A national postal operator moves loaded pallets between fixed roller stations in its parcel centres. Fork trucks do this today, in aisles shared with people on foot, and accidents are its main complaint. It invites tenders for a driverless pallet carrier with a powered roller deck, which drives up beside a station, takes a pallet over or hands it on, and travels alone.

The carrier works indoors, in cardboard dust, and rides in goods lifts that limit its own weight. It must meet ISO 3691-4, keep its pallet aboard on the way, and keep fingers away from moving parts. With a flat battery it must still be possible to push it aside and charge it. The operator keeps its fleet for ten years, so bought drive and bearing parts need standard fitting sizes.

The maker is a sheet-metal and welding shop with a few machine tools. Two fitters and one hoist assemble each carrier, and tools made specially for it may cost €30,000 in all.

| Need | Target or limit |
|---|---|
| Load | one EUR pallet (EN 13698-1, 800 x 1,200 mm), 1,500 kg |
| Station roller tops | 1,005 mm over the floor, within 5 mm; pallets pass either way round |
| Stations' optical docking units | three, 332 mm apart, 681 mm up |
| Plan over everything | at most 1,850 x 1,850 mm |
| Height | at most 1,350 mm, to see over |
| Empty mass | at most 750 kg |
| Travel speed | at least 0.8 m/s |
| Floor, laden | 5% slopes, 4 mm sills |
| Handing a pallet over | at most 15 s |
| Work between charges | 8 h, from 48 V chargers |
| Number | 100 a year |
| Price | at most €60,000 each |

---

## What the floor and the pallet ask

I allow 600 kg for the carrier, so 2,100 kg laden, or 20.6 kN.

- **Slope:** 2,100 x 9.81 x 0.05 = 1,030 N, plus 2% rolling resistance, 410 N: 1,440 N.
- **Sill:** a 160 mm castor climbs 4 mm at 0.33 of its load. Two castors with a third of the weight need 2,260 N, with rolling 2,670 N.
- **Stops:** if the rollers skid under a held pallet at a friction of 0.3, it pushes with 4,400 N.

## Which way the pallet lies

Travel is along X, and the pallet passes along Y.

| Choice | Taken | Rejected, and why |
|---|---|---|
| Pallet | 800 mm along travel: 1,590 mm long | 1,200 mm along travel: 1,990 mm, over the limit |
| Drive | two fixed wheels that steer by speed difference | two steered drives: four motors and controllers, against the price |
| Grip | wheel and castor on a rocker | sprung wheels: the sill needs at least 2,670 / 0.6 = 4,450 N on them, which leaves an empty carrier at most 1,440 N on four castors |
| Rollers | one gearmotor and chains | motor rollers: up to 16 motors and controls |

The lift's mass limit leaves no room for ballast, so grip has to come from the payload.

## Six wheels that stay down

With rigid wheels 500 mm apart, the middle pair would hang 12.5 mm clear at the foot of a 5% slope. So each drive wheel shares a rocker with one castor, pivoted midway; two more swivel castors sit under the chassis. Each pair carries about a third of a centred load, 3.4 kN a wheel; as the castors trail by 60 mm, the leading pair's share can reach 39%. The slope's foot asks up to 8.6 mm at the drive wheel, and rubber buffers allow 10.

The rocker has a 15 mm arm and a 12 mm rib on a boss, which turns on a 35 mm pin in two flanged bushes. Welding warps it, so the reducer's seat and the pivot are machined afterwards, in one clamping.

## Sixteen rollers, one motor

Rollers of 60 x 2.5 mm tube stand 88.9 mm apart, seven chain pitches, so short 30-link loops join neighbours on 16-tooth sprockets. At least 13 carry the pallet, with 1.13 kN each. Their 6204 bearings run on fixed axles whose hexagon ends sit in the side rails.

The gearmotor hangs below on a sliding plate with jack screws, which set the drive chain's tension. Notched guards and the pan's raised walls shut off the chains; a trough and a cup catch their oil.

## Holding the pallet

A 40 mm pin rises at each end, in front of the pallet's fork opening. This leaves the middle to photocells that watch the centre runner. The price is a 140 mm stroke, because the pin must cover a cross board 100 to 122 mm over the rollers. A guide takes the push; the actuator, whose tube stands inside the pin, only lifts it.

## Torque and force

| Axis | Needed | Available |
|---|---|---|
| Wheel | slope 90 N m; sill 167, or 192 with 39% on the leading castors; turning on the spot about 142, an estimate to be tested | motor 4 N m x 40 x 0.9 = 144 rated; 260 peak at a creep, of the reducer's 300; its bearings take 10 kN |
| Parking on the slope | 1,030 N | brakes: 2 x 3.2 x 40 / 0.125 = 2,050 N |
| Rollers | 5% of the load: 736 N x 0.03 m = 22 N m; skid 132 | 40 rated, 90 peak; gearbox 73, or 180 in a shock |
| Stop | pin's weight, 33 N | 200 N, self-locking |

## Seeing people

Four scanners hang in the corners and look out through a gap over the bumper, 118 mm up. They need no mast, which keeps the height down. Safety edges all round, but for four 30 mm joints, give 32 mm of stroke, 27 of them after switching. From the docking speed of 0.2 m/s braking takes 16 mm, which leaves 0.05 s for reaction; if that is too short, docking must be slower. A scanner's trip ramps the motors down; an edge or one of four stop buttons also cuts the stop actuators and, at rest, the contactors.

At full speed the scanner field reaches 1,500 mm ahead. Braking with 160 N m a wheel takes 0.39 m on the level but 0.66 m down a 5% slope, before any reaction time; if the supply fails, the brakes alone take 0.99 m there, and a field of 800 mm would be 0.19 m short. The 1,500 mm leave 0.51 m for reaction, which is 0.52 s at 0.98 m/s, and are to be proved by braking tests. Should the carrier weigh 680 kg, the brakes alone take 1.07 m and leave 0.43 m. The price is that people ahead stop the carrier sooner.

## Materials and processes for 100 a year

| Pieces | Material | Process and what it asks |
|---|---|---|
| Chassis | S235; pivot cheeks, castor pads and post caps S355 | laser-cut sheet and sawn tube, welded |
| Rockers | S355 | laser-cut, welded, then bored; clamping holes |
| Deck frame | S235, S355 | folded rails and sawn tube, welded |
| Covers, doors | DC01, 1.5 mm | cut, folded or rolled; 8 mm holes let skirt, upper body and doors float on welded parts |
| Roller tubes, sprockets, caps | S235, C45, 6061 | turned; teeth milled |
| Roller axles | C45 | turned; hexagons milled |
| Stop pins, guides | 42CrMo4, S355 | turned; pins ground and chromed |
| Rims, treads | S235, NBR | turned; rubber cured on |
| Rocker bushes | phosphor bronze | turned |
| Upper housings | ABS | thermoformed; 3° draft |
| Bumper couplers | EPDM | pressed in a simple mould |
| Electrics tray | galvanised DX51D | cut and folded |

The tool budget rules out press dies and injection moulds. It goes on forming tools for two housing shapes and on rubber moulds.

## Bought parts and wiring

Servos have 80 and 60 mm flanges, the worm gearbox is size 050, and the chains are 08B-1. The battery holds 48 V x 80 Ah = 3.84 kWh.

Motor and data cables lie in separate ducts on one tray. Motor leads have slack at the rockers, and the deck harness ends in one plug. A filtered fan blows into the electrics' room, so air leaks outwards. The wheel brakes can be opened from the battery or from a 24 V inlet, but only while a button is pressed; let go, it springs back and they close. The button comes loose with the carrier, on a 2.5 m lead that plugs in beside the inlet, and is held from beside the carrier: a 5% slope pulls a laden carrier away with 1,030 - 410 = 620 N, and at a key switch in the plug's place, 215 mm up on one end, its holder would crouch in the carrier's path. The charging ports work with every controller dead.

## Assembly and service

The fitters pin the machined rockers into the welded chassis, then fit scanners, skirt, tray and upper body. The deck is built on a bench, lifted on by four lugs and held by eight M12 bolts. Housings and battery follow. The battery slides out through an end hatch until two stops catch it after 500 mm; they come off once a trolley is under it. The tray's electrical units come out from above, through two doors.

## Check against the brief

| Target | Verdict |
|---|---|
| 1,500 kg on a EUR pallet | castors and wheel hubs within their ratings, at 4.0 of 7.8 kN and 3.6 of 10 kN under a centred load; deck and frame to be load-tested |
| Roller tops | 1,006 mm unladen; sinking of the treads under load to be tested; either way round met, as the pins face a fork opening after half a turn too, and both sink below the rollers |
| Docking units | met: windows at 332 mm pitch, 681 mm up |
| Plan, height | met: 1,590 x 1,643 mm of 1,850 x 1,850, 1,188 mm of 1,350 |
| Empty mass | 600 kg allowed for, but the pieces may add up to about 680; to be weighed |
| Speed | met: 75 rpm x 0.785 m = 0.98 m/s |
| Slope, sill | slope met by calculation; sill only at a creep, to be tested |
| Handover | about 11.3 s, without ramps and an arriving pallet's creep: 3.5 s for the stop, 1,476 mm at 188 mm/s; to be timed |
| 8 h | 80% of 3.84 kWh / 380 W = 8.1 h; the mean power is an estimate, to be tested |
| 48 V charging | met: contacts and a hand socket |
| Pallet kept aboard | a pin at each end; sideways grip to be tested |
| Fingers | guards and pan fitted; to be tested |
| Dust | filter and overpressure; to be tested |
| Flat battery | brake release and charging provided; pushing force to be tested, as rolling alone takes 410 N laden; if it is too much, a towing eye must be added |
| Standard fitting sizes | missed for the wheel's hub reducer and the stop actuators; met for servos, worm gearbox, roller bearings, chains and castors. Would the operator accept a ten-year stock of spares for the two that miss, at a price to be worked out? |
| ISO 3691-4 | to be tested; by calculation the longest stop, 0.99 m, or 1.07 m at 680 kg, lies within the scanner field of 1.5 m |
| Price, tools | not costed, which must be done before release; two wheel drives, one roller motor and few moulds serve them |

Three weak spots remain. The running time has almost no margin: above 384 W, or as the battery ages, it falls under 8 h, so a larger battery or a lower mean power is needed. The stop pins have a long lever: 4,400 N x 0.215 m = 946 N m, for which the end tube round the guide's hole has yet to be calculated. And at the foot of a slope the floor ahead rises towards the scan plane: from the leading castors to the end of the full-speed field by 0.05 x 1,850 = 93 mm, which leaves 25 of the 118 mm. Past the top of a slope the floor falls away as much: at the field's end the plane passes 211 mm up, over a lying person of 200 mm, whom it meets only from 1,290 mm ahead. That leaves 0.30 m for reaction, or 0.22 m at 680 kg. The field is to be tested at both places too, and the speed there cut if it falls short.

The model that follows has no reducer or stop actuators of standard fitting sizes; these wait for the operator's answer.

design.py (build123d, millimetres) builds the pieces and their assembly, and ends with product, the parts list, where each made piece names the folder of its shop programs. Part 1 of 5:

FILE: design.py
"""Roller conveyor mobile robot . It travels along X on two driven wheels, and its roller deck passes a pallet along Y."""

import math
from functools import cache

from build123d import *


# ---------------------------------------------------------------- outside
HALF_DEPTH = 775  # for an 800 x 1200 pallet (EN 13698-1) between the two stops
CLEARANCE = 30  # floor to plinth
COVER_T = 1.5
SEAM = 0.5  # each cover ends this far short of its joint
SKIRT_X, SKIRT_R, SKIRT_Z = 740, 110, 128  # the scanners look out through the gap between skirt and bumper
WAIST_X, WAIST_Y, WAIST_R = 645, 705, 120
BODY_X, BODY_R, BODY_Z, BODY_TOP = 715, 130, 500, 810
NECK_X, NECK_Y, NECK_R, NECK_TOP = 670, 755, 200, 840
BAND_X, BAND_Y, BAND_R, BAND_T = 702, 752, 110, 2
SILL_X, SILL_TOP, SILL_T, SILL_LIP, SILL_FOOT = 494, 916, 3, 20, 76
DOOR_Y, DOOR_GAP, DOOR_FLANGE = 400, 1.5, 25  # half width of the doors at both ends
BUMPER_W, BUMPER_H, BUMPER_R, BUMPER_WALL, BUMPER_Z = 50, 40, 15, 4, 85
BUMPER_JOINT, BUMPER_GAP = 400, 30
WINDOW_W, WINDOW_H, WINDOW_R, WINDOW_Z, WINDOW_PITCH = 54, 25, 7, 681, 332
WINDOW_SCREW_X, WINDOW_SCREW_UP = 24, 33
STRIP_H, STRIP_T, STRIP_R, STRIP_Z, STRIP_LEG = 28, 10, 4, 772, 93  # light strips; the leg is the straight beyond the corner
STRIP_SCREW, STRIP_SLOT = 81, 68  # from the corner's tangent
STRIP_HOLE, STRIP_THREAD, STRIP_WASHER = 7.7, 6.8, (3.2, 7, 0.5)  # blind M3, for a screw on an ISO 7089 washer; the drill's point stays 1.5 behind the lit face
LAMP_SCREW_X, LAMP_SCREW_Z = 470, 697
HOUSING_X, HOUSING_W, HOUSING_Z, HOUSING_H, HOUSING_T = 602, 212, 903, 234, 4
HOUSING_DRAFT = 3  # the least with which it comes off the forming tool
HOUSING_R_OUT, HOUSING_R_IN, HOUSING_R_EDGE = 85, 36, 9
HOUSING_VEE, FACET_W, FACET_ANGLE = 100, 54, 18
HOUSING_RUN_OUT = 45  # the formed shell runs on past the seam and is trimmed
BUTTON_X, BUTTON_Y, BUTTON_D, BUTTON_H = 608, 675, 70, 49
COLLAR_D, COLLAR_T = 100, 5
COLLAR_SEAT, COLLAR_RECESS = 2, 30.5  # with the shell, the 6 mm panel that a button can grip
PANEL_HOLE = 22.3  # IEC 60947-5-1, 22 mm control devices
PIN_X, PIN_Y, PIN_D = -128, 721, 40  # under 5 mm from the end roller, so that no finger is drawn in
ROLLERS, ROLLER_D, ROLLER_Z = 16, 60, 976
GUARD_X, GUARD_TOP, GUARD_T, GUARD_R = 450, 1020, 2, 25
OIL_SLOT = (14, 4)  # too narrow for a fingertip

# ---------------------------------------------------------------- chassis
FLOOR_T, PLINTH_T, PLINTH_TOP = 2, 3, 135
SKIRT_PLAY = 2  # all round the chassis
PLINTH_X, PLINTH_Y, PLINTH_R = (size - COVER_T - SKIRT_PLAY for size in (SKIRT_X, HALF_DEPTH, SKIRT_R))
FLOOR_Z = CLEARANCE + FLOOR_T
FRAME_TOP, TUBE, TUBE_WALL, SIDE_BEAM_W, POST_WALL = 360, 80, 4, 120, 3
FRAME_LOW = FRAME_TOP - TUBE
CASTOR_X, CASTOR_Y, CASTOR_H, CASTOR_D, CASTOR_W, CASTOR_TRAIL = 500, 525, 200, 160, 50, 60
CASTOR_PLATE, CASTOR_HOLES = (140, 175, 8), (105, 140)  # EN 12532 top plate
PAD, STOOL_WALL = (150, 180, 15), 5
CROSS_BEAM_Y = 600
BULKHEAD_X, BULKHEAD_T = CASTOR_X + TUBE / 2, 4
BAY_R = 145  # about the castors: the opening in which they and the wheels run
BAY_Y = (CASTOR_Y - BAY_R, CASTOR_Y + BAY_R)
WHEEL_GUARD_X, WHEEL_GUARD_Y, WHEEL_GUARD_H = 592, 698, PLINTH_TOP - FLOOR_Z  # between the scanners, behind their lines of sight
JACK_PAD, JACK_PAD_Y = (80, 70, 5), 712  # under the ends of the bulkheads
CAP_L, CAP_T, CAP_OFFSET = 140, 15, 20
DECK_Z, DECK_BOLT_X, DECK_BOLT_Y, DOWEL_D, DOWEL_HOLE = 845, 565, 50, 10, 11
LEDGE_X, LEDGE_Y, LEDGE_R = 615, 665, 90  # inner edge of the skirt's top; at the ends, of the soffit too
WAIST_Z, WAIST_RIB = FRAME_TOP + COVER_T + 2 * SEAM, (45, 2)
WAIST_RAIL_X, WAIST_RAIL_T, WAIST_RAIL_H, WAIST_RAIL_BAY = 440, 3, 34, (556, 358)  # the bay clears the tray's nuts and cables
WAIST_SCREW_Y, WAIST_SCREW_Z, SOFFIT_SCREW_X = (-440, -150, 150, 440), BODY_Z - 23, 627
END_PLATE_Y, END_PLATE_FLANGE, PORTAL_Y, PORTAL_TOP = 400, 35, 200, 277  # the battery slides out through the end plate
STAY_Y, STAY_W = 350, 25
PANEL_Y, PANEL_EDGE = 310, END_PLATE_Y - 16  # beside the hatch: isolator and brake release on the near side, the charging socket on the far side
POCKET, POCKET_T, POCKET_Z = (130, 100, 27), 2, 215  # knob, socket and inlet lie behind the end plate's face, out of the safety edge's stroke
RELEASE_PITCH, STUD_HOLE = 50, 16.5
SOCKET_Z, SOCKET_D, SOCKET_HOLE, SOCKET_BACK = 242, 32, 32.5, 45
HATCH_Z, HATCH, HATCH_T, HATCH_SCREWS = 203, (444, 190), 2, [(y, z) for y in (-211, 211) for z in (-53, 62)]
SKIRT_SCREW_X, SKIRT_SCREW_Y = 722, (-250, -40, 40, 250)
FLOAT_HOLE, WIDE_WASHER = 8, (5.3, 15, 2)  # M5 on a DIN 7349 washer: what spans welded parts floats 1.5 each way, and is set true before it is tightened
JAMB_W, JAMB_T, JAMB_SCREW, DOOR_SCREW_Z = 50, 3, 12, (530, 646, 762)
BUMPER_PLUG_L, BUMPER_LEAD_HOLE = 12, 20
SWITCH_GAP, SWITCH_WEB = 5, 2  # the chamber in the bumper's nose, and the web behind it
BUMPER_RAIL = (8, 14, 2)  # thickness, height, edge radius
BUMPER_FACE_SCREWS, BUMPER_RETURN_SCREW, BUMPER_END_SCREWS = (-480, -160, 160, 480), 560, (-280, -90, 90, 280)
COUPLER_L, COUPLER_T, COUPLER_RIB, COUPLER_TAB, COUPLER_SCREW_Y, COUPLER_SCREW_Z = 80, 3, 5, 4, 25, 45
BATTERY, BATTERY_PLAY, BATTERY_PLATE = (700, 340, 135), 1.5, (390, 3)  # a slide-in pack, screwed to the bulkhead by its front plate
BATTERY_X, BATTERY_Z, BATTERY_BAY_Y = BULKHEAD_X + BULKHEAD_T, PLINTH_TOP, BATTERY[1] / 2 + BATTERY_PLAY
BATTERY_LEAD_IN, BATTERY_DRAW, BATTERY_GROOVE = 10, 500, (8, 22)  # drawn out to its stops, its middle is still over the apron
BATTERY_SCREW_Y, BATTERY_SCREW_Z = 185, (30, 105)
BATTERY_SCREWS = [(s * BATTERY_SCREW_Y, z) for s in (-1, 1) for z in (*BATTERY_SCREW_Z, BATTERY[2] / 2)]  # the middle ones hold the stops
RUNNER_T, RUNNER_LEDGE, RUNNER_SIDE, STRAP_X, STRAP_T = 2, 40, 32, -110, 3
CHARGE_BLOCK, CHARGE_WINDOW, CHARGE_SCREW_Y = (176, 84), (120, 64), 75
CONTACT, CONTACT_Z, CONTACT_SCREW_Y, CONTACT_SINK, INSULATOR_T = (110, 22, 8), 19, 35, 3, 10  # the contacts end behind the safety edge's stroke
CONTACT_SEAT = CONTACT[1] + 0.3
STUD_D, STUD_L, STUD_NUT, LUG_T, LUG_L = 8, 35, (13, 6.5), 2.5, 40  # the charging current leaves each contact by a stud, between whose nuts the lug lies
ISOLATOR_SCREW = 36
SCANNER, SCANNER_BODY_H, SCANNER_BRACKET_T = (102, 106, 80), 46, 4
SCAN_Z = 118  # one plane all round, under the 200 of a lying person (ISO 3691-4)
SCAN_DROP = (SCANNER_BODY_H + SCANNER[2]) / 2  # the scanners hang head down; the scan plane lies so far under their foot
SCANNER_X, SCANNER_Y = SKIRT_X - SKIRT_R, HALF_DEPTH - SKIRT_R  # their backs: one stands in each corner, behind the skirt, and faces the diagonal
SIGHT_X, SIGHT_Y, SIGHT_LOW = 270, 290, BUMPER_Z + BUMPER_H / 2  # beyond these the plinth is cut down to the bumper, so that neighbouring fields meet over it
SIGHT_BULKHEAD_Y = 720
SCANNER_SCREWS = [(y, z) for y in (-36, 36) for z in (12, 36)]
SCANNER_PLUG_Z = 24
BRACKET_FLANGE, BRACKET_SCREWS = 44, [(x, y) for x in (-36, -18) for y in (-32, 32)]  # from the scanner's back

# ---------------------------------------------------------------- wheels and rockers
TRACK, WHEEL_D, WHEEL_W, RIM_D, WHEEL_RATIO = 1100, 250, 80, 210, 40
AXLE_Z = WHEEL_D / 2
PIVOT_X, PIVOT_Z, PIVOT_D, PIVOT_PLAY, ROCKER_TRAVEL = 250, 160, 35, 0.05, 10
ROCKER_ANGLE = math.degrees(math.asin(ROCKER_TRAVEL / PIVOT_X))
WHEEL_RATED = 144  # N m; turning on the spot with the load, against castors that trail straight, takes 142 for a moment
WHEEL_PEAK = 260  # at a creep, for that and for a 5 mm sill; under way the ramps ask 160, which is 1.2 m/s2, and the rear castors stay down to 1.75
ARM_Y, ARM_T, ARM_R, RIB_Y, RIB_T = 478, 15, 92, 561, 12
HUB_SEAT_D, HUB_SEAT = 174, 1  # faced after welding, square to the pivot's bore
HUB_Y = ARM_Y + ARM_T - HUB_SEAT  # the reducer's flange seats here
FIXTURE_SCREWS = [(0, 104), (115, -35), (170, 70)]  # from the wheel's axis
CHEEK_T, CHEEK_W, CHEEK_R, CHEEK_TOP = 12, 130, 42, FRAME_TOP - 14
BOSS_D, BUSH_D, BUSH_L, BUSH_FLANGE_D, BUSH_FLANGE_T, END_PLAY = 60, 42, 36, 56, 4, 0.5
BUSH_PRESS, BUSH_BORE = 0.05, PIVOT_D + 0.04  # the bore closes to 35 H8 as the bush is pressed in
BUSH_LEAD_IN, CHEEK_LEAD_IN = 2, 1
BOSS_L = SIDE_BEAM_W - 2 * (BUSH_FLANGE_T + END_PLAY)
KEEPER_SLOT, KEEPER_SLOT_R = 7, 0.5
PIVOT_L, KEEPER_T, KEEPER_SINK, KEEPER_SCREW = 160, 6, 6, (22, 32)
BUFFER_D, BUFFER_H, BUFFER_REACH, BUFFER_Y = 30, 20, 140, 488
BUFFER_STUD, RIVET_HOLE, RIVET_HEAD = 23, 11, 1.5  # in an M8 rivet nut
ARM_TOP = FRAME_LOW - RIVET_HEAD - BUFFER_H - ROCKER_TRAVEL * BUFFER_REACH / PIVOT_X
HUB_SPIGOT, HUB_PCD, HUB_D, HUB_FLANGE_D, RIM_PCD, HUB_SCREWS = 110, 146, 160, 196, 180, 8
HUB_FACE, HUB_ADAPTER, RIM_GRIP, RIM_RECESS, RIM_COUNTERBORE = 28, 37, 38, 10, 14
SERVO_80 = dict(flange=80, spigot=70, pcd=90, screw=6, shaft=19, reach=35, stator=160, brake=40, encoder=28)  # 80 mm servo flange
SERVO_60 = dict(flange=60, spigot=50, pcd=70, screw=5, shaft=14, reach=30, stator=100, brake=34, encoder=24)  # 60 mm servo flange
SERVO_FLANGE_T, PLUG_H = 10, 12

# ---------------------------------------------------------------- deck
CHAIN_P, CHAIN_ROLLER, CHAIN_H, CHAIN_PIN = 12.7, 8.51, 11.8, 4.45  # ISO 606 08B-1
CHAIN_INNER, CHAIN_LINK, CHAIN_OUTER, CHAIN_W = 7.75, 11.3, 14.4, 17
TEETH, TOOTH_W, TOOTH_TAPER, TIP_D, NECK_D = 16, 7.2, 1.2, 70, 51.5
PITCH_R = CHAIN_P / 2 / math.sin(math.pi / TEETH)
ROLLER_PITCH = 7 * CHAIN_P
ROLLER_Y = [(k - (ROLLERS - 1) / 2) * ROLLER_PITCH for k in range(ROLLERS)]
ROWS = (465, 487)  # the two rows of chain
DRIVE_DROP = math.sqrt((17.5 * CHAIN_P) ** 2 - (ROLLER_PITCH / 2) ** 2)  # 58 links round two rollers and the motor
TUBE_X, ROLLER_WALL, SEAT_D, SEAT_L, CAP_PRESS = (-494, 448), 2.5, 55.5, 24, 0.04
HEAD_SPIGOT, HEAD_COLLAR, HEAD_END, HEAD_BORE, HEAD_RIB, CAP_FLANGE = SEAT_D - 0.1, 6, 496, 47, 4, 3
BEARING_D, BEARING_OD, BEARING_W, BEARING_RELIEF, BEARING_DEEP = 20, 47, 14, 41, 15  # 6204-2RS with C3 clearance; each is pressed in from outside, by its outer ring
BEARING_SEAT, CAP_SEAT = BEARING_OD - 0.02, BEARING_OD - 0.01  # 47 N7; the cap's seat closes to that as the cap is pressed in
JOURNAL_D, JOURNAL_L = BEARING_D - 0.02, 40  # 20 g6: the inner rings slide on the axle
BEARING_X = (TUBE_X[0] - CAP_FLANGE + BEARING_DEEP, HEAD_END - BEARING_DEEP)  # their inner faces; one lies under the chains, close to the rail
EXTERNAL_CIRCLIP_T, EXTERNAL_CIRCLIP_GROOVE, CIRCLIP_SLOT = 1.2, 19, 1.3  # DIN 471, 20 x 1.2, and its groove
EXTERNAL_CIRCLIP_LUG, EXTERNAL_CIRCLIP_B, EXTERNAL_CIRCLIP_HOLE, EXTERNAL_CIRCLIP_WIDE, EXTERNAL_CIRCLIP_GAP = 4, 2.6, 2, 4, 3.6
ROLLER_FLOAT = 0.3  # each way, between the circlips
CIRCLIP_X = [x + s * (BEARING_W + ROLLER_FLOAT + EXTERNAL_CIRCLIP_T / 2) for x, s in zip(BEARING_X, (-1, 1))]
AXLE_X, HEX, HEX_PLAY, AXLE_FLOAT = 514, 17, 0.3, 0.75
RAIL_X, RAIL_T, RAIL_TOP, RAIL_FOOT, RAIL_Y, RAIL_STEP_Y = 503, 5, ROLLER_Z + 30, 588, BAND_Y - BAND_T, 712
AXLE_KEEPER_T, KEEPER_X, KEEPER_SCREW_Z = 3, 548, ROLLER_Z + 18
KEEPER_SCREW_Y = [k * ROLLER_PITCH for k in (-7, -4, -1, 1, 4, 7)]
GUARD_Y, GUARD_LOW, SCALLOP_R = 712, ROLLER_Z - 84, 33.5
GUARD_SCREW_X, GUARD_SCREW_Y = 533, (-300, 0, 300)
CLIP_Y, CLIP_Z, CLIP_T, CLIP_FOOT_Y = 590, 1044, 2, 24
CELL_Y = (-PIN_Y, -6 * ROLLER_PITCH, 6 * ROLLER_PITCH, PIN_Y)  # they look up at the pallet's middle runner: beside each stop, and between the rollers 170 before it
CELL_D, CELL_L, CELL_TAIL, CELL_UP, CELL_HOLE, CELL_NUT = 18, 60, 18, 12, 19, (24, 4)  # IEC 60947-5-2, M18 x 1
LIFT_X, LIFT_T, LIFT_W, LIFT_HOLE, LIFT_Z = 576, 6, 56, 22, 955  # lifting lugs for 1 t shackles, under the housings
HOUSING_SCREW_Y, HOUSING_SCREW_Z, HOUSING_FLOOR_T, FLANGE_H = (70, 335, 600), 19, 2, 32
NOTCH_X, NOTCH_Y = KEEPER_X + 4, GUARD_Y + 4  # the housing is cut back round rail and guard
HARNESS_X, HARNESS_Y = 630, 330
END_TUBE, CROSS_TUBE, CROSS_TUBE_Y = (80, 40, 4), (60, 40, 4), 170
DECK_TOP = DECK_Z + END_TUBE[1]
PAN_X, PAN_Y, PAN_T, PAN_SCREW_X = 446, 762, 1.5, (-380, 130, 380)
PAN_LIP = 16  # at the ends; between them it rises round the rollers, and with the guard shuts the chains off
TROUGH_X, TROUGH_Y, TROUGH_H, TROUGH_WAY = (PAN_X + 1, RAIL_X - 1), GUARD_Y + 4, 14, (24, 148)  # the drive chain passes through the way, and the oil drains there
CUP_W, CUP_Y, CUP_DROP, CUP_H, CUP_BACK, CUP_SCREW = 54, 80, 80, 20, 40, (55, -50)  # under the drive sprocket
SILL_SCREW_X, SILL_NOTCH = (-450, -290, 290, 450), 245
GEARBOX_X, MOTOR_PLATE_T, WORM_CENTRES, GEARBOX_W, GEARBOX_FACE, GEARBOX_PCD, GEARBOX_SPIGOT = 440, 6, 50, 85, 80, 85, 70  # size 050 worm reducer
DRIVE_Z, DRIVE_SHAFT, ROLLER_RATIO, KEY = ROLLER_Z - DRIVE_DROP, 25, 50, (8, 7, 32)  # DIN 6885 key
LUG_SCREWS = [(110, z) for z in (-30, 30)]  # y, and z from the drive's axis
JACK_X, JACK_GAP = -27, 12
STOP_STROKE, PIN_TOP, PIN_PLAY = 140, ROLLER_Z + 20, 0.1  # lowered, a pin is 10 under the rollers' tops; raised, it covers the pallet's cross board, 100 to 122 over them
BACK_OFF = 30  # degrees by which the rollers draw the pallet off a stop before that is lowered
RAISED = (14, 22)
GUIDE_Z, GUIDE_L, GUIDE_D, GUIDE_FLANGE, GUIDE_FLANGE_T, GUIDE_PCD = DECK_Z - 104, 166, 52, 96, 12, 76
GUIDE_HOLE, GUIDE_PAD = GUIDE_D + 0.4, (110, 76, 10)
GUIDE_BORE, GUIDE_BUSH_L, WIPER_D, WIPER_H = 44, 40, 48, 5
ROD_D, ROD_TUBE, ROD_SHUT, ROD_PIN, EYE_W = 14, 22, STOP_STROKE + 90, 6, 20
CLEVIS_Z, CLEVIS_UP, CLEVIS_T, CLEVIS_Y = BODY_Z + 26, 18, 4, EYE_W / 2 + 0.5
PIN_L = PIN_TOP - GUIDE_Z + STOP_STROKE
PIN_EYE = CLEVIS_Z + ROD_SHUT - (PIN_TOP - PIN_L)
PIN_SOCKET, PIN_BORE = PIN_EYE + 14, ROD_TUBE + 1
CRADLE_X, CRADLE_EAR, CRADLE_W, CRADLE_T, CRADLE_R = 68, 103, 50, 3, 3
CRADLE_SCREWS = [(x, y) for x in (-90, 90) for y in (-13, 13)]

# ---------------------------------------------------------------- electrics
TRAY_X, TRAY_Y, TRAY_T = 590, 372, 2  # the tray stays in; each unit is unplugged and unscrewed from above, through the nearer door
TRAY_Z = BODY_Z + TRAY_T
TRAY_SCREWS = [(x, y) for x in (-575, 575) for y in (-340, 0, 340)]
SEAL, SEAL_GAP = (900, 15, 10), 7  # foam between the tray's flanges and the soffit's, which together shut the electrics off from the wheels
SOFFIT_Y, SOFFIT_LIP, POST_PLAY = TRAY_Y + SEAL_GAP, 24, 4
DUCT, DUCT_Y, DUCT_SCREW_X = (1120, 80, 60), 135, (-500, 0, 500)
CONTROL_Y, POWER_Y = 270, -270
DIN_X, DIN_L, DIN_SCREW_X = 360, 420, (-200, -65, 185)  # EN 60715 rail, 35 x 7.5
GROMMET_HOLE = 40
GROMMETS = {"left power": (-85, -45), "left signal": (-85, 45), "right power": (85, -45), "right signal": (85, 45), "low signal": (170, 45), "main": (530, POWER_Y), "release": (-130, POWER_Y)}
BOARD_T, STANDOFF_L, STANDOFF_D = 1.6, 10, 4.2
IO_AT, IO_BOARD = (-340, CONTROL_Y), (180, 100)
IO_HOLES = [(x, y) for x in (-84, 0, 84) for y in (-44, 44)]
IO_PLUGS = {"supply": (-66, 42), "can": (-46, 42), "deck": (-20, 42), "stops": (20, 42), **{f"lamp {k + 1}": (41 + 10 * k, 42) for k in range(4)},
            **{f"sensor {k + 1}": (x, -42) for k, x in enumerate((-66, -44, -22, 22, 44, 66))}}
LAMP_BOARD, LAMP_HOLES, LAMP_PLUG, LAMP_BRACKET_T = (220, 30), (-102, 0, 102), (88, 0), 2
LAMP_FOOT = BODY_X - BODY_R - LAMP_SCREW_X  # the bracket's screw, from the corner's tangent
SCREEN_AT, SCREEN, SCREEN_WINDOW, SCREEN_SCREWS = (0, 670), (200, 146, 34), (158, 92), (184, 130)
RESET_AT, SPEAKER_AT, SPEAKER_SCREWS, FAN_AT, FAN_SCREWS, AERIAL_AT = (170, 670), (-230, 670), 76, (-220, 690), 105, (250, 720)
FILTER, FILTER_MAT = (125, 10), (96, 118, 8)  # the fan blows in through it, so that at every gap air flows out

# Bought units: body (l, w, h), places of the plugs on top, places on the chassis. Those in BOLTED have a foot with holes.
UNITS = {
    "Servo drive": ((110, 140, 45), {"supply": (-32, -50), "motor": (0, -50), "brake": (32, -50), "encoder": (-32, 50), "can": (0, 50), "sto": (32, 50), "can out": (0, 20), "speed": (-32, 20)}, [(-505, y, TRAY_Z) for y in (0, CONTROL_Y, POWER_Y)]),
    "Converter": ((110, 140, 50), {"in": (0, -50), "out": (0, 50)}, [(505, 0, TRAY_Z)]),
    "Contactor": ((66, 56, 70), {"in": (16, -6), "out": (-16, -6), "coil": (0, 16), "tap": (0, -19)}, [(x, POWER_Y, TRAY_Z) for x in (400, 270)]),
    "Control fuse holder": ((30, 50, 35), {"in": (0, -14), "out": (0, 14)}, [(468, POWER_Y, TRAY_Z)]),
    "Precharge unit": ((60, 50, 35), {"in": (15, -10), "out": (-15, -10)}, [(150, POWER_Y, TRAY_Z)]),
    "Bus block": ((130, 70, 45), {"plus": (48, -15), "minus": (48, 15), "precharge": (20, -20), "converter": (20, 18), **{f"drive {k + 1}": (-50 + 22 * k, 18) for k in range(3)}}, [(-240, POWER_Y, TRAY_Z)]),
    "Brake relay": ((110, 70, 40), {n: (-39 + 26 * (k % 4), -16 + 32 * (k // 4)) for k, n in enumerate(("switch", "inlet", "out 1", "out 2", "supply", "safety", "in 1", "in 2"))}, [(-375, POWER_Y, TRAY_Z)]),
    "Navigation controller": ((170, 120, 55), {"supply": (-60, -40), "lan": (-30, -40), "can": (0, -40), "io": (30, -40), "audio": (60, -40)}, [(330, 0, TRAY_Z)]),
    "Deck socket": ((100, 110, 30), {"motor": (36, -38), "brake": (36, -12), "encoder": (36, 14), "stop": (36, 40), "signals": (-36, 40), "actuators": (-36, 14)}, [(-375, 0, TRAY_Z)]),
    "Fuse holder": ((100, 40, 45), {"in": (30, 0), "out": (-30, 0)}, [(620, -PANEL_Y, FLOOR_Z)]),
    "Floor camera": ((70, 70, 110), {"lan": (0, 0)}, [(-400, 0, FLOOR_Z)]),
    "Safety controller": ((160, 100, 80), {n: (-65 + 26 * (k % 6), -36 + 24 * (k // 6)) for k, n in enumerate((
        "supply", "buttons", "reset", "release", "relay in", "relay out", "sto 1", "sto 2", "sto 3", "speed 1", "speed 2", "lan",
        "scanner 1", "scanner 2", "scanner 3", "scanner 4", "coil 1", "coil 2", "bumper 1", "bumper 2", "bumper 3", "bumper 4"))}, [(482, CONTROL_Y, TRAY_Z + 7.5)]),
    "Network switch": ((56, 100, 80), {n: (-14 + 28 * (k % 2), -36 + 24 * (k // 2)) for k, n in enumerate(("supply", "navigation", "camera", "screen", "wireless", "safety", "battery"))}, [(366, CONTROL_Y, TRAY_Z + 7.5)]),
    "Wireless client": ((40, 100, 80), {"supply": (0, -34), "lan": (0, 0), "aerial": (0, 34)}, [(312, CONTROL_Y, TRAY_Z + 7.5)]),
    "Terminal row": ((114, 60, 45), {n: (-44 + 22 * (k % 5), -16 + 32 * (k // 5)) for k, n in enumerate(("in", "navigation", "safety", "switch", "wireless", "io", "screen", "fan", "release"))}, [(228, CONTROL_Y, TRAY_Z + 7.5)]),
}
BOLTED = ("Servo drive", "Converter", "Contactor", "Control fuse holder", "Precharge unit", "Bus block", "Brake relay", "Navigation controller", "Deck socket", "Fuse holder", "Floor camera")
FOOT_T, FOOT_EAR = 3, 14
DECK_PLUG, DECK_PLUG_GLANDS = (40, 100, 55), {"motor": -36, "brake": -12, "encoder": 12, "trunk": 36}
DECK_PLUG_LOCKS = [(25 * s, -26 * s) for s in (1, -1)]
JUNCTION_X, JUNCTION, JUNCTION_SCREW = -120, (190, 44, 24), 86
JUNCTION_PLUGS = {n: (-64 + 25 * (k // 2), -11 + 22 * (k % 2)) for k, n in enumerate(("button 4", "button 1", "cell 4", "cell 1", "stop 1", "stop 2", "cell 3", "cell 2", "button 3", "button 2", "trunk"))}

CLEAR = {3: 3.4, 4: 4.5, 5: 5.5, 6: 6.6, 8: 9, 12: 13.5}  # ISO 273 clearance holes
CLINCH = {4: 5.4, 5: 6.4, 6: 8.7}  # holes of self-clinching nuts, which every sheet thinner than its screw has
LOW = (Align.CENTER, Align.CENTER, Align.MIN)
ALONG = {"X": (0, 90, 0), "Y": (-90, 0, 0), "Z": (0, 0, 0)}
SIDES = (1, -1)  # left (+Y), right
LEAN = math.tan(math.radians(HOUSING_DRAFT))


# ---------------------------------------------------------------- features
def folded(points, t, r):
    """Section of bent sheet: the points run along one face, the metal lies to their left, r is the inside radius."""
    face = [Vector(p) for p in points]
    ways = [(b - a).normalized() for a, b in zip(face, face[1:])]
    left = [Vector(-w.Y, w.X) for w in ways]
    mitres = [left[0], *((a + b) / (1 + a.dot(b)) for a, b in zip(left, left[1:])), left[-1]]
    back = [p + m * t for p, m in zip(face, mitres)]
    outer = [a.cross(b).Z > 0 for a, b in zip(ways, ways[1:])]
    with BuildSketch() as section:
        with BuildLine():
            FilletPolyline(*face, radius=[r + t * o for o in outer])
            FilletPolyline(*back, radius=[r + t * (not o) for o in outer])
            Line(face[0], back[0])
            Line(face[-1], back[-1])
        make_face()
    return section.sketch


def u_plan(x, y, r, t, end):
    """Plan of a wall that wraps the near face and both its corners, and stops at y = -end."""
    return folded([(-x, -end), (-x, -y), (x, -y), (x, -end)], t, r - t)


def half_ring(outer, inner):
    """The near half of a flat ring between two rounded rectangles, each (x, y, r)."""
    with BuildSketch() as ring:
        RectangleRounded(2 * outer[0], 2 * outer[1], outer[2])
        RectangleRounded(2 * inner[0], 2 * inner[1], inner[2], mode=Mode.SUBTRACT)
        with Locations((0, outer[1] - SEAM)):
            Rectangle(3 * outer[0], 2 * outer[1], mode=Mode.SUBTRACT)
    return ring.sketch


def outline(*corners):
    """A flat shape from corners (x, y) or (x, y, radius)."""
    with BuildSketch() as shape:
        Polygon(*[c[:2] for c in corners], align=None)
        for c in corners:
            if len(c) > 2:
                fillet(shape.vertices().sort_by_distance((*c[:2], 0))[0], c[2])
    return shape.sketch


def box_section(w, h, wall):
    """EN 10219 hollow section."""
    with BuildSketch() as section:
        RectangleRounded(w, h, 2 * wall)
        RectangleRounded(w - 2 * wall, h - 2 * wall, wall, mode=Mode.SUBTRACT)
    return section.sketch


def turned(*points):
    """Half section (radius, z) of a round piece, ready to revolve about Z."""
    return Plane.XZ * outline(*points)


def oil_tray(x, y, walls, t):
    """A tray between two values of x, folded up all round; its walls are so high at -X, at +X and at the ends. Its corners are sealed by welding."""
    corner = t + 3
    with BuildPart() as tray:
        extrude(Plane.XZ * folded([(x[0], walls[0]), (x[0], 0), (x[1], 0), (x[1], walls[1])], t, 2), y - corner, both=True)
        extrude(Plane.YZ.offset(x[0] + corner) * folded([(-y, walls[2]), (-y, 0), (y, 0), (y, walls[2])], t, 2), x[1] - x[0] - 2 * corner, dir=(1, 0, 0))
    return tray.part


def rod(d, z0, z1, mode=Mode.ADD):
    with Locations((0, 0, z0)):
        Cylinder(d / 2, z1 - z0, align=LOW, mode=mode)


def pegs(d, axis, points, length, mode=Mode.ADD):
    """Cylinders along an axis, centred on the points."""
    with Locations(*[Location(p, ALONG[axis]) for p in points]):
        Cylinder(d / 2, length, mode=mode)


def holes(d, axis, points, length):
    pegs(d, axis, points, length, Mode.SUBTRACT)


def block(x, y, z, mode=Mode.ADD):
    """A box between two values on each axis."""
    with Locations((sum(x) / 2, sum(y) / 2, sum(z) / 2)):
        Box(abs(x[1] - x[0]), abs(y[1] - y[0]), abs(z[1] - z[0]), mode=mode)


def rims(part, d, *levels):
    """The circular edges of diameter d about Z at these heights."""
    return [e for e in part.edges().filter_by(GeomType.CIRCLE) if abs(2 * e.radius - d) < 0.005 and any(abs(e.arc_center.Z - z) < 0.005 for z in levels)]


def circle_of(pcd, count, start=None):
    first = 180 / count if start is None else start
    return [(pcd / 2 * math.cos(a), pcd / 2 * math.sin(a)) for a in (math.radians(first + 360 / count * k) for k in range(count))]


def grid(x, y):
    return [(a * x / 2, b * y / 2) for a in (-1, 1) for b in (-1, 1)]


def aim(point, way, x=None):
    """A place whose +Z points that way: the side of a screw's head."""
    return Location(Plane(point, x_dir=x, z_dir=way))


def foot_holes(name):
    """Four holes in a long unit's foot, two in a short one's."""
    (l, w, _), _, _ = UNITS[name]
    return grid(l - 30, w + FOOT_EAR) if l > 100 else [(0, s * (w + FOOT_EAR) / 2) for s in SIDES]


def unit_screws(level):
    return [(x + a, y + b) for name in BOLTED for x, y, z in UNITS[name][2] if z == level for a, b in foot_holes(name)]


# ---------------------------------------------------------------- covers
@cache
def make_skirt():
    with BuildPart() as skirt:
        extrude(u_plan(SKIRT_X, HALF_DEPTH, SKIRT_R, COVER_T, SEAM), FRAME_TOP - SKIRT_Z, dir=(0, 0, 1))
        with BuildSketch(Plane.YZ):  # round the hatches and the panels beside them
            RectangleRounded(2 * PANEL_EDGE, 2 * (HATCH_Z - SKIRT_Z) + HATCH[1] + 4, 6)
        extrude(amount=SKIRT_X, both=True, mode=Mode.SUBTRACT)
    return skirt.part


@cache
def make_skirt_top():
    with BuildPart() as top:
        extrude(half_ring((SKIRT_X, HALF_DEPTH, SKIRT_R), (LEDGE_X, LEDGE_Y, LEDGE_R)), COVER_T)
        holes(FLOAT_HOLE, "Z", [(s * SKIRT_SCREW_X, y, 0) for s in SIDES for y in SKIRT_SCREW_Y if y < 0], 10)
    return top.part


@cache
def make_waist():
    with BuildPart() as waist:
        extrude(u_plan(WAIST_X, WAIST_Y, WAIST_R, COVER_T, SEAM), BODY_Z - 2 * SEAM - WAIST_Z, dir=(0, 0, 1))
        holes(CLEAR[4], "X", [(0, y, WAIST_SCREW_Z - WAIST_Z) for y in WAIST_SCREW_Y if y < 0], 2 * WAIST_X)
    return waist.part


@cache
def make_waist_rib():
    """Stiffens the waist's long face, which is y = 0."""
    (w, t), x = WAIST_RIB, WAIST_X - WAIST_R
    with BuildPart() as rib:
        extrude(outline((-x, 0), (x, 0), (x, 12, 5), (x - 150, w, 40), (150 - x, w, 40), (-x, 12, 5)), t, dir=(0, 0, 1))
    return rib.part


@cache
def make_soffit():
    """Inside the waist it runs on over the wheels to the tray, as the floor of the electrics' room."""
    slot = TUBE / 2 + POST_PLAY
    with BuildPart() as soffit:
        with BuildSketch():
            add(half_ring((BODY_X, HALF_DEPTH, BODY_R), (LEDGE_X, SOFFIT_Y, 10)))
            with Locations((0, -SOFFIT_Y)):  # the half slides in round the posts; behind them the waist rails close the slots
                Rectangle(2 * CASTOR_X, 20, mode=Mode.SUBTRACT)
                with GridLocations(2 * CASTOR_X, 0, 2, 1):
                    RectangleRounded(2 * slot, 2 * (CASTOR_Y + slot - SOFFIT_Y), 6, mode=Mode.SUBTRACT)
        extrude(amount=COVER_T)
        extrude(Plane.YZ * folded([(-SOFFIT_Y - 20, 0), (-SOFFIT_Y, 0), (-SOFFIT_Y, SOFFIT_LIP)], COVER_T, 2), CASTOR_X - slot, both=True)  # carries the seal
        holes(FLOAT_HOLE, "Z", [(s * SOFFIT_SCREW_X, y, 0) for s in SIDES for y in WAIST_SCREW_Y if y < 0], 10)
    return soffit.part


WALL_Z, WALL_H = BODY_Z + COVER_T, BODY_TOP - BODY_Z - 2 * COVER_T
CORNER_X, CORNER_Y = BODY_X - BODY_R, HALF_DEPTH - BODY_R
WINDOWS = (-WINDOW_PITCH, 0, WINDOW_PITCH)


@cache
def make_body_panel():
    with BuildPart() as panel:
        extrude(u_plan(BODY_X, HALF_DEPTH, BODY_R, COVER_T, DOOR_Y), WALL_H, dir=(0, 0, 1))
        with BuildSketch(Plane.XZ.offset(HALF_DEPTH)):
            with Locations(*[(x, WINDOW_Z - WALL_Z) for x in WINDOWS]):
                RectangleRounded(WINDOW_W, WINDOW_H, WINDOW_R)
                with Locations(*[(s * WINDOW_SCREW_X, WINDOW_SCREW_UP) for s in SIDES]):
                    Circle(CLEAR[4] / 2)
        extrude(amount=-COVER_T, mode=Mode.SUBTRACT)
        for s in SIDES:
            block((s * (CORNER_X - STRIP_SLOT), s * BODY_X), (-HALF_DEPTH, STRIP_SLOT - CORNER_Y), (STRIP_Z - WALL_Z - 8, STRIP_Z - WALL_Z + 8), Mode.SUBTRACT)  # behind the light strip
        for d, back, z in ((CLEAR[3], STRIP_SCREW, STRIP_Z), (CLEAR[4], LAMP_FOOT, LAMP_SCREW_Z)):
            holes(d, "Y", [(s * (CORNER_X - back), -HALF_DEPTH, z - WALL_Z) for s in SIDES], 10)
            holes(d, "X", [(s * BODY_X, back - CORNER_Y, z - WALL_Z) for s in SIDES], 10)
    return panel.part


@cache
def make_shoulder():
    with BuildPart() as shoulder:
        extrude(half_ring((BODY_X, HALF_DEPTH, BODY_R), (NECK_X - COVER_T, NECK_Y - COVER_T, NECK_R - COVER_T)), COVER_T)
    return shoulder.part


@cache
def make_neck():
    with BuildPart() as neck:
        extrude(u_plan(NECK_X, NECK_Y, NECK_R, COVER_T, SEAM), NECK_TOP - BODY_TOP, dir=(0, 0, 1))
    return neck.part


@cache
def make_jamb():
    with BuildPart() as jamb:
        Box(JAMB_W, WALL_H, JAMB_T, align=LOW)
        holes(CLINCH[5], "Z", [(JAMB_SCREW, z - WALL_Z - WALL_H / 2, 0) for z in DOOR_SCREW_Z], 10)
    return jamb.part


DOOR_Z = WALL_Z + WALL_H / 2


def on_door(at, *offsets):
    """Points on a door, from a place (across, height above the floor)."""
    return [(at[0] + a, at[1] - DOOR_Z + b) for a, b in offsets or [(0, 0)]]


@cache
def door_blank():
    """A sheet whose back is z = 0, with its long edges folded in between the jambs."""
    high, between = WALL_H / 2 - DOOR_GAP, DOOR_Y - JAMB_W / 2 - 4
    with BuildPart() as blank:
        with BuildSketch():
            RectangleRounded(2 * (DOOR_Y - DOOR_GAP), 2 * high, 2)
            with GridLocations(0, 2 * high, 1, 2):
                Rectangle(2 * between + 4, 10, mode=Mode.SUBTRACT)  # relief of the flanges
            with Locations(*[(s * (DOOR_Y - JAMB_SCREW), z - DOOR_Z) for s in SIDES for z in DOOR_SCREW_Z]):
                Circle(FLOAT_HOLE / 2, mode=Mode.SUBTRACT)
        extrude(amount=COVER_T)
        extrude(Plane.YZ * folded([(high, -DOOR_FLANGE), (high, COVER_T), (-high, COVER_T), (-high, -DOOR_FLANGE)], COVER_T, 2), between, both=True)
    return blank.part


@cache
def make_control_door():
    with BuildPart() as door:
        add(door_blank())
        with BuildSketch():
            with Locations(*on_door(SCREEN_AT)):
                RectangleRounded(*SCREEN_WINDOW, 3)
            with Locations(*on_door(SCREEN_AT, *grid(*SCREEN_SCREWS)), *on_door(SPEAKER_AT, *grid(SPEAKER_SCREWS, SPEAKER_SCREWS))):
                Circle(CLEAR[4] / 2)
            with Locations(*on_door(RESET_AT)):
                Circle(PANEL_HOLE / 2)
            with Locations(*on_door(SPEAKER_AT)), GridLocations(0, 11, 1, 5):
                SlotOverall(54, 5)
            with Locations((0, -105)), GridLocations(110, 12, 5, 3):  # air outlet
                SlotOverall(90, 5)
        extrude(amount=COVER_T, mode=Mode.SUBTRACT)
    return door.part


@cache
def make_fan_door():
    with BuildPart() as door:
        add(door_blank())
        with BuildSketch():
            with Locations(*on_door(FAN_AT, *grid(FAN_SCREWS, FAN_SCREWS))):
                Circle(CLEAR[4] / 2)
            with Locations(*on_door(FAN_AT)), GridLocations(0, 10, 1, 11):
                SlotOverall(88, 6)
            with Locations(*on_door(AERIAL_AT)):
                Circle(STUD_HOLE / 2)
        extrude(amount=COVER_T, mode=Mode.SUBTRACT)
    return door.part


@cache
def make_light_strip():
    """Blue diffuser round a corner, about the corner's centre."""
    with BuildPart() as strip:
        extrude(folded([(-STRIP_LEG, BODY_R), (BODY_R, BODY_R), (BODY_R, -STRIP_LEG)], STRIP_T, BODY_R), STRIP_H / 2, both=True)
        fillet([e for e in strip.edges() if abs(e.length - STRIP_T) < 0.01], STRIP_R)
        holes(3, "Y", [(-STRIP_SCREW, BODY_R, 0)], 2 * STRIP_HOLE)
        holes(3, "X", [(BODY_R, -STRIP_SCREW, 0)], 2 * STRIP_HOLE)
    return strip.part


LAMP_KNEE = LAMP_FOOT - 20
LAMP_CHORD = (BODY_R - COVER_T - LAMP_KNEE) / math.sqrt(2)  # from the corner's centre to the bracket's lit face


@cache
def make_lamp_bracket():
    wall = BODY_R - COVER_T
    with BuildPart() as bracket:
        section = folded([(wall, -LAMP_FOOT - 14), (wall, -LAMP_KNEE), (-LAMP_KNEE, wall), (-LAMP_FOOT - 14, wall)], LAMP_BRACKET_T, 2)
        extrude(Plane.XY.offset(LAMP_SCREW_Z - STRIP_Z - 14) * section, STRIP_Z - LAMP_SCREW_Z + 38, dir=(0, 0, 1))
        holes(CLINCH[4], "Y", [(-LAMP_FOOT, wall, LAMP_SCREW_Z - STRIP_Z)], 10)
        holes(CLINCH[4], "X", [(wall, -LAMP_FOOT, LAMP_SCREW_Z - STRIP_Z)], 10)
        with BuildSketch(Plane(lamp_face(0))):
            with Locations(*[(x, 0) for x in LAMP_HOLES]):
                Circle(STANDOFF_D / 2)
            with Locations((0, -50)):
                SlotOverall(220, 36)  # the lead passes here
        extrude(amount=-LAMP_BRACKET_T, mode=Mode.SUBTRACT)
    return bracket.part


def lamp_face(out):
    """The lamp bracket's lit face, or a plane so far out from it."""
    return Rot(0, 0, 45) * aim((LAMP_CHORD + out, 0, 0), (1, 0, 0), (0, 1, 0))


def housing_plan(inset):
    w, run = HOUSING_W / 2, HOUSING_RUN_OUT
    with BuildSketch() as plan:
        add(outline((w, run, 20), (HOUSING_VEE + run - w, run, 20), (-w, -HOUSING_VEE, 60), (-w, -HALF_DEPTH, HOUSING_R_IN), (w, -HALF_DEPTH, HOUSING_R_OUT)))
        if inset:
            offset(amount=-inset)
    return plan.sketch


@cache
def housing_body(inset):
    """The near right housing as a solid, or the room inside it."""
    slope = math.radians(FACET_ANGLE)
    with BuildPart() as body:
        extrude(housing_plan(inset), HOUSING_H - inset, taper=HOUSING_DRAFT)
        split(bisect_by=Plane((FACET_W - HOUSING_W / 2, 0, HOUSING_H), z_dir=(-math.sin(slope), 0, math.cos(slope))).offset(-inset), keep=Keep.BOTTOM)
        for shared, radius in ((2, 40), (1, HOUSING_R_EDGE)):  # the facet's crease, then the rim of the top
            top = [e for f in body.faces() if f.normal_at().Z > 0.9 for e in f.edges()]
            fillet(list({e for e in top if sum(e.is_same(o) for o in top) == shared}), radius - inset)
    return body.part


def housing_wall(side, y, z, depth=0):
    """A place on the housing's outer (1) or inner (-1) wall, in the housing's frame, facing out."""
    return aim((side * (HOUSING_W / 2 - z * LEAN), y, z), (side, 0, LEAN), (0, side, 0)) * Pos(0, 0, -depth)


@cache
def make_housing_a():
    """Near right and far left shell."""
    with BuildPart() as housing:
        add(housing_body(0))
        add(housing_body(HOUSING_T), mode=Mode.SUBTRACT)
        split(bisect_by=Plane.XZ.offset(2 * SEAM), keep=Keep.TOP)
        split(bisect_by=Plane.XY.offset(SEAM), keep=Keep.TOP)  # trimmed clear of its floor
        block((-HOUSING_W, NOTCH_X - HOUSING_X), (-NOTCH_Y, 0), (-1, GUARD_TOP + 1 - HOUSING_Z), Mode.SUBTRACT)
        holes(PANEL_HOLE, "Z", [(BUTTON_X - HOUSING_X, -BUTTON_Y, HOUSING_H)], 20)
        with Locations(*[housing_wall(1, -y, HOUSING_SCREW_Z) for y in HOUSING_SCREW_Y], housing_wall(-1, -CLIP_Y, CLIP_Z - HOUSING_Z)):
            Cylinder(CLEAR[6] / 2, 20, mode=Mode.SUBTRACT)  # a size over their M5 screws, as the shell grows with warmth
    return housing.part


@cache
def make_housing_b():
    """Near left and far right shell."""
    with BuildPart() as housing:
        add(mirror(make_housing_a(), Plane.YZ, mode=Mode.PRIVATE))
    return housing.part


@cache
def make_button_collar():
    with BuildPart() as collar:
        rod(COLLAR_D, 0, COLLAR_T)
        chamfer(rims(collar, COLLAR_D, COLLAR_T), 2)
        rod(PANEL_HOLE, 0, COLLAR_T, Mode.SUBTRACT)
        rod(COLLAR_RECESS, COLLAR_SEAT, COLLAR_T, Mode.SUBTRACT)
    return collar.part


@cache
def make_deck_band():
    with BuildPart() as band:
        end = RAIL_X
        extrude(folded([(end, -BAND_Y), (BAND_X, -BAND_Y), (BAND_X, BAND_Y), (end, BAND_Y)], BAND_T, BAND_R - BAND_T), HOUSING_Z - HOUSING_FLOOR_T - DECK_Z, dir=(0, 0, 1))
    return band.part


@cache
def make_sill():
    """A channel that faces +Y, about the line of the stop pin, with its foot under z = 0."""
    face, top = PIN_Y - HALF_DEPTH, SILL_TOP - DECK_Z
    with BuildPart() as sill:
        extrude(Plane.YZ * folded([(face + SILL_LIP, top), (face, top), (face, -SILL_T), (face + SILL_FOOT, -SILL_T)], SILL_T, 3), SILL_X, both=True)
        block((-SILL_NOTCH, SILL_NOTCH), (face + SILL_LIP, face + SILL_FOOT), (-SILL_T, 0), Mode.SUBTRACT)  # round the stop unit
        holes(CLEAR[4], "Z", [(x, 0, 0) for x in SILL_SCREW_X], 10)
    return sill.part


GUARD_FLAT = GUARD_Y - GUARD_R

@cache
def make_guard():
    """Notched guard over the roller ends, about the roller axes' height and its own inner face."""
    top, low, wide = GUARD_TOP - ROLLER_Z, GUARD_LOW - ROLLER_Z, TROUGH_X[1] - PAN_T - 0.5 - GUARD_X
    with BuildPart() as guard:
        extrude(Plane.XZ * folded([(KEEPER_X - GUARD_X, top), (0, top), (0, low)], GUARD_T, 2), GUARD_FLAT, both=True)
        ends = folded([(GUARD_Y, low), (GUARD_Y, top), (-GUARD_Y, top), (-GUARD_Y, low)], GUARD_T, GUARD_R - GUARD_T)
        extrude(Plane.YZ.offset(6) * ends, wide - 6, dir=(1, 0, 0))
        extrude(Plane.YZ * outline((-GUARD_Y, low), (GUARD_Y, low), (GUARD_Y, top - 6, 19), (-GUARD_Y, top - 6, 19)), GUARD_T, dir=(1, 0, 0))
        with BuildSketch(Plane.YZ):
            with Locations(*[(y, low) for y in ROLLER_Y]):
                SlotCenterToCenter(-2 * low, 2 * SCALLOP_R, rotation=90)
        extrude(amount=GUARD_T, mode=Mode.SUBTRACT)
        with BuildSketch(Plane.XY.offset(top)):  # two rows of slots, through which the chains are oiled
            with Locations(*[(x - GUARD_X, y - math.copysign(10, y)) for x in ROWS for y in ROLLER_Y]), GridLocations(0, 14, 1, 2):
                SlotOverall(*OIL_SLOT)
        extrude(amount=-GUARD_T, mode=Mode.SUBTRACT)
        holes(CLEAR[5], "Z", [(GUARD_SCREW_X - GUARD_X, y, top) for y in GUARD_FIXINGS], 10)
    return guard.part


GUARD_FIXINGS = [*GUARD_SCREW_Y, *(a * CLIP_Y + b * CLIP_FOOT_Y for a in SIDES for b in SIDES)]
BUMPER_X, BUMPER_Y, BUMPER_BEND = PLINTH_X + BUMPER_W / 2, PLINTH_Y + BUMPER_W / 2, PLINTH_R + BUMPER_W / 2
BUMPER_END, BUMPER_START = BUMPER_JOINT - BUMPER_GAP / 2, BUMPER_JOINT + BUMPER_GAP / 2
RAIL_IN = BUMPER_W / 2 - BUMPER_WALL - BUMPER_RAIL[0] / 2  # from the bumper's middle to its clamp rail's


CHAMBER_X = BUMPER_W / 2 - BUMPER_WALL - SWITCH_GAP  # from the bumper's middle to the face of its web


def bumper_hollow():
    with BuildSketch() as hollow:
        RectangleRounded(BUMPER_W - 2 * BUMPER_WALL, BUMPER_H - 2 * BUMPER_WALL, BUMPER_R - BUMPER_WALL)
    return hollow.sketch


def bumper_section():
    """Safety edge with its nose at +X. Nose and web are lined with conductive rubber: they meet in the first 5 mm, and 27 of overtravel follow."""
    with BuildSketch() as section:
        RectangleRounded(BUMPER_W, BUMPER_H, BUMPER_R)
        add(bumper_hollow(), mode=Mode.SUBTRACT)
        with Locations((CHAMBER_X - SWITCH_WEB / 2, 0)):
            Rectangle(SWITCH_WEB, BUMPER_H - 2 * BUMPER_WALL)
    return section.sketch


def rail_section():
    with BuildSketch() as section:
        RectangleRounded(*BUMPER_RAIL)
    return section.sketch


def bumper_run(section, inward, d):
    """A section swept round the near face, with the holes of its screws."""
    x, y = BUMPER_X - inward, BUMPER_Y - inward
    with BuildPart() as run:
        with BuildLine() as path:
            FilletPolyline((-x, -BUMPER_START), (-x, -y), (x, -y), (x, -BUMPER_START), radius=BUMPER_BEND - inward)
        sweep(Plane.XZ * Pos(-x, 0, BUMPER_START) * section, path.wire())
        holes(d, "Y", [(at, -PLINTH_Y, 0) for at in BUMPER_FACE_SCREWS], 30)
        holes(d, "X", [(s * PLINTH_X, -BUMPER_RETURN_SCREW, 0) for s in SIDES], 30)
    return run.part


@cache
def make_face_bumper():
    return bumper_run(Rot(0, 0, 180) * bumper_section(), 0, CLEAR[5])


@cache
def make_face_bumper_rail():
    return bumper_run(rail_section(), RAIL_IN, 5)


@cache
def make_end_bumper():
    with BuildPart() as bumper:
        extrude(Plane.XZ * bumper_section(), BUMPER_END, both=True)
        holes(CLEAR[5], "X", [(-BUMPER_W / 2, y, 0) for y in BUMPER_END_SCREWS], 30)
    return bumper.part


@cache
def make_end_bumper_rail():
    with BuildPart() as rail:
        extrude(Plane.XZ * rail_section(), BUMPER_END, both=True)
        holes(5, "X", [(0, y, 0) for y in BUMPER_END_SCREWS], 30)
    return rail.part


def coupler_section(grow):
    w, h = BUMPER_W + 0.5 + grow, BUMPER_H / 2 + 0.5 + grow
    return Plane.XZ * outline((0, -h), (w, -h, BUMPER_R + grow), (w, h, BUMPER_R + grow), (0, h))


@cache
def make_bumper_coupler():
    """Ribbed cap over a joint of the bumper; x = 0 lies on the plinth."""
    with BuildPart() as coupler:
        extrude(coupler_section(COUPLER_T), COUPLER_L / 2, both=True)
        for y in (-30, 0, 30):
            extrude(Pos(0, y, 0) * coupler_section(COUPLER_T + COUPLER_RIB), 6, both=True)
        block((0, COUPLER_TAB), (-COUPLER_L / 2, COUPLER_L / 2), (COUPLER_SCREW_Z - BUMPER_Z - 9, 0))
        extrude(coupler_section(0), COUPLER_L / 2, both=True, mode=Mode.SUBTRACT)
        split(bisect_by=Plane.XY.offset(BUMPER_H / 2 + 0.5 + COUPLER_T), keep=Keep.BOTTOM)  # the ribs run out under the scan plane
        holes(CLEAR[4], "X", [(0, s * COUPLER_SCREW_Y, COUPLER_SCREW_Z - BUMPER_Z) for s in SIDES], 10)
    return coupler.part


@cache
def make_plinth():
    z = BUMPER_Z - CLEARANCE
    with BuildPart() as plinth:
        extrude(u_plan(PLINTH_X, PLINTH_Y, PLINTH_R, PLINTH_T, 0), PLINTH_TOP - CLEARANCE, dir=(0, 0, 1))
        for s in SIDES:  # the scanners look out here
            block((s * SIGHT_X, s * SKIRT_X), (-HALF_DEPTH, -SIGHT_Y), (SIGHT_LOW - CLEARANCE, PLINTH_TOP), Mode.SUBTRACT)
        holes(CLEAR[5], "Y", [(x, -PLINTH_Y, z) for x in BUMPER_FACE_SCREWS], 10)
        holes(CLEAR[5], "X", [(0, y, z) for y in (-BUMPER_RETURN_SCREW, *BUMPER_END_SCREWS) if y < 0], 2 * SKIRT_X)
        holes(BUMPER_LEAD_HOLE, "X", [(0, -BUMPER_JOINT, z)], 2 * SKIRT_X)  # the safety edge's lead
        holes(CLINCH[4], "X", [(0, s * COUPLER_SCREW_Y - BUMPER_JOINT, COUPLER_SCREW_Z - CLEARANCE) for s in SIDES], 2 * SKIRT_X)
    return plinth.part


# ---------------------------------------------------------------- chassis
INSIDE_Y = PLINTH_Y - PLINTH_T
CAMERA_X = UNITS["Floor camera"][2][0][0]
QUADRANTS = ((1, 1), (-1, 1), (-1, -1), (1, -1))
SCANNER_CORNERS = [Pos(a * SCANNER_X, b * SCANNER_Y) * Rot(0, 0, 45 + 90 * k) for k, (a, b) in enumerate(QUADRANTS)]


@cache
def make_floor_plate():
    with BuildPart() as floor:
        with BuildSketch():
            RectangleRounded(2 * (PLINTH_X - PLINTH_T), 2 * INSIDE_Y, PLINTH_R - PLINTH_T)
            with Locations(*[(0, s * CASTOR_Y) for s in SIDES]):
                SlotCenterToCenter(2 * CASTOR_X, 2 * BAY_R, mode=Mode.SUBTRACT)
            with Locations(*[(0, s * BAY_Y[0]) for s in SIDES]):  # the wheel motors go in from below
                RectangleRounded(150, 350, 20, mode=Mode.SUBTRACT)
            with Locations(*[(0, s * BAY_Y[1]) for s in SIDES]):  # a wheel slides off its hub and drops out here
                RectangleRounded(WHEEL_D + 40, 44, 10, mode=Mode.SUBTRACT)
            with Locations((CAMERA_X, 0)):
                Circle(25, mode=Mode.SUBTRACT)
            with Locations(*unit_screws(FLOOR_Z), EARTH_AT):
                Circle(CLINCH[4] / 2, mode=Mode.SUBTRACT)
            with Locations(*SCANNER_CORNERS), Locations(*BRACKET_SCREWS):
                Circle(CLINCH[4] / 2, mode=Mode.SUBTRACT)
        extrude(amount=FLOOR_T)
    return floor.part


EARTH_AT = (400, 0)


@cache
def make_jack_pad():
    """Takes a toe jack."""
    with BuildPart() as pad:
        with BuildSketch():
            RectangleRounded(*JACK_PAD[:2], 10)
        extrude(amount=JACK_PAD[2])
    return pad.part


@cache
def make_wheel_guard():
    """Shuts the scanners' gap off from the wheels along a flank; it is halved into the bulkheads."""
    with BuildPart() as guard:
        with BuildSketch():
            Rectangle(2 * WHEEL_GUARD_X, WHEEL_GUARD_H, align=(Align.CENTER, Align.MIN))
            with Locations(*[(s * (BULKHEAD_X + BULKHEAD_T / 2), WHEEL_GUARD_H) for s in SIDES]):
                Rectangle(BULKHEAD_T + 0.4, WHEEL_GUARD_H, mode=Mode.SUBTRACT)
        extrude(amount=FLOOR_T)
    return guard.part
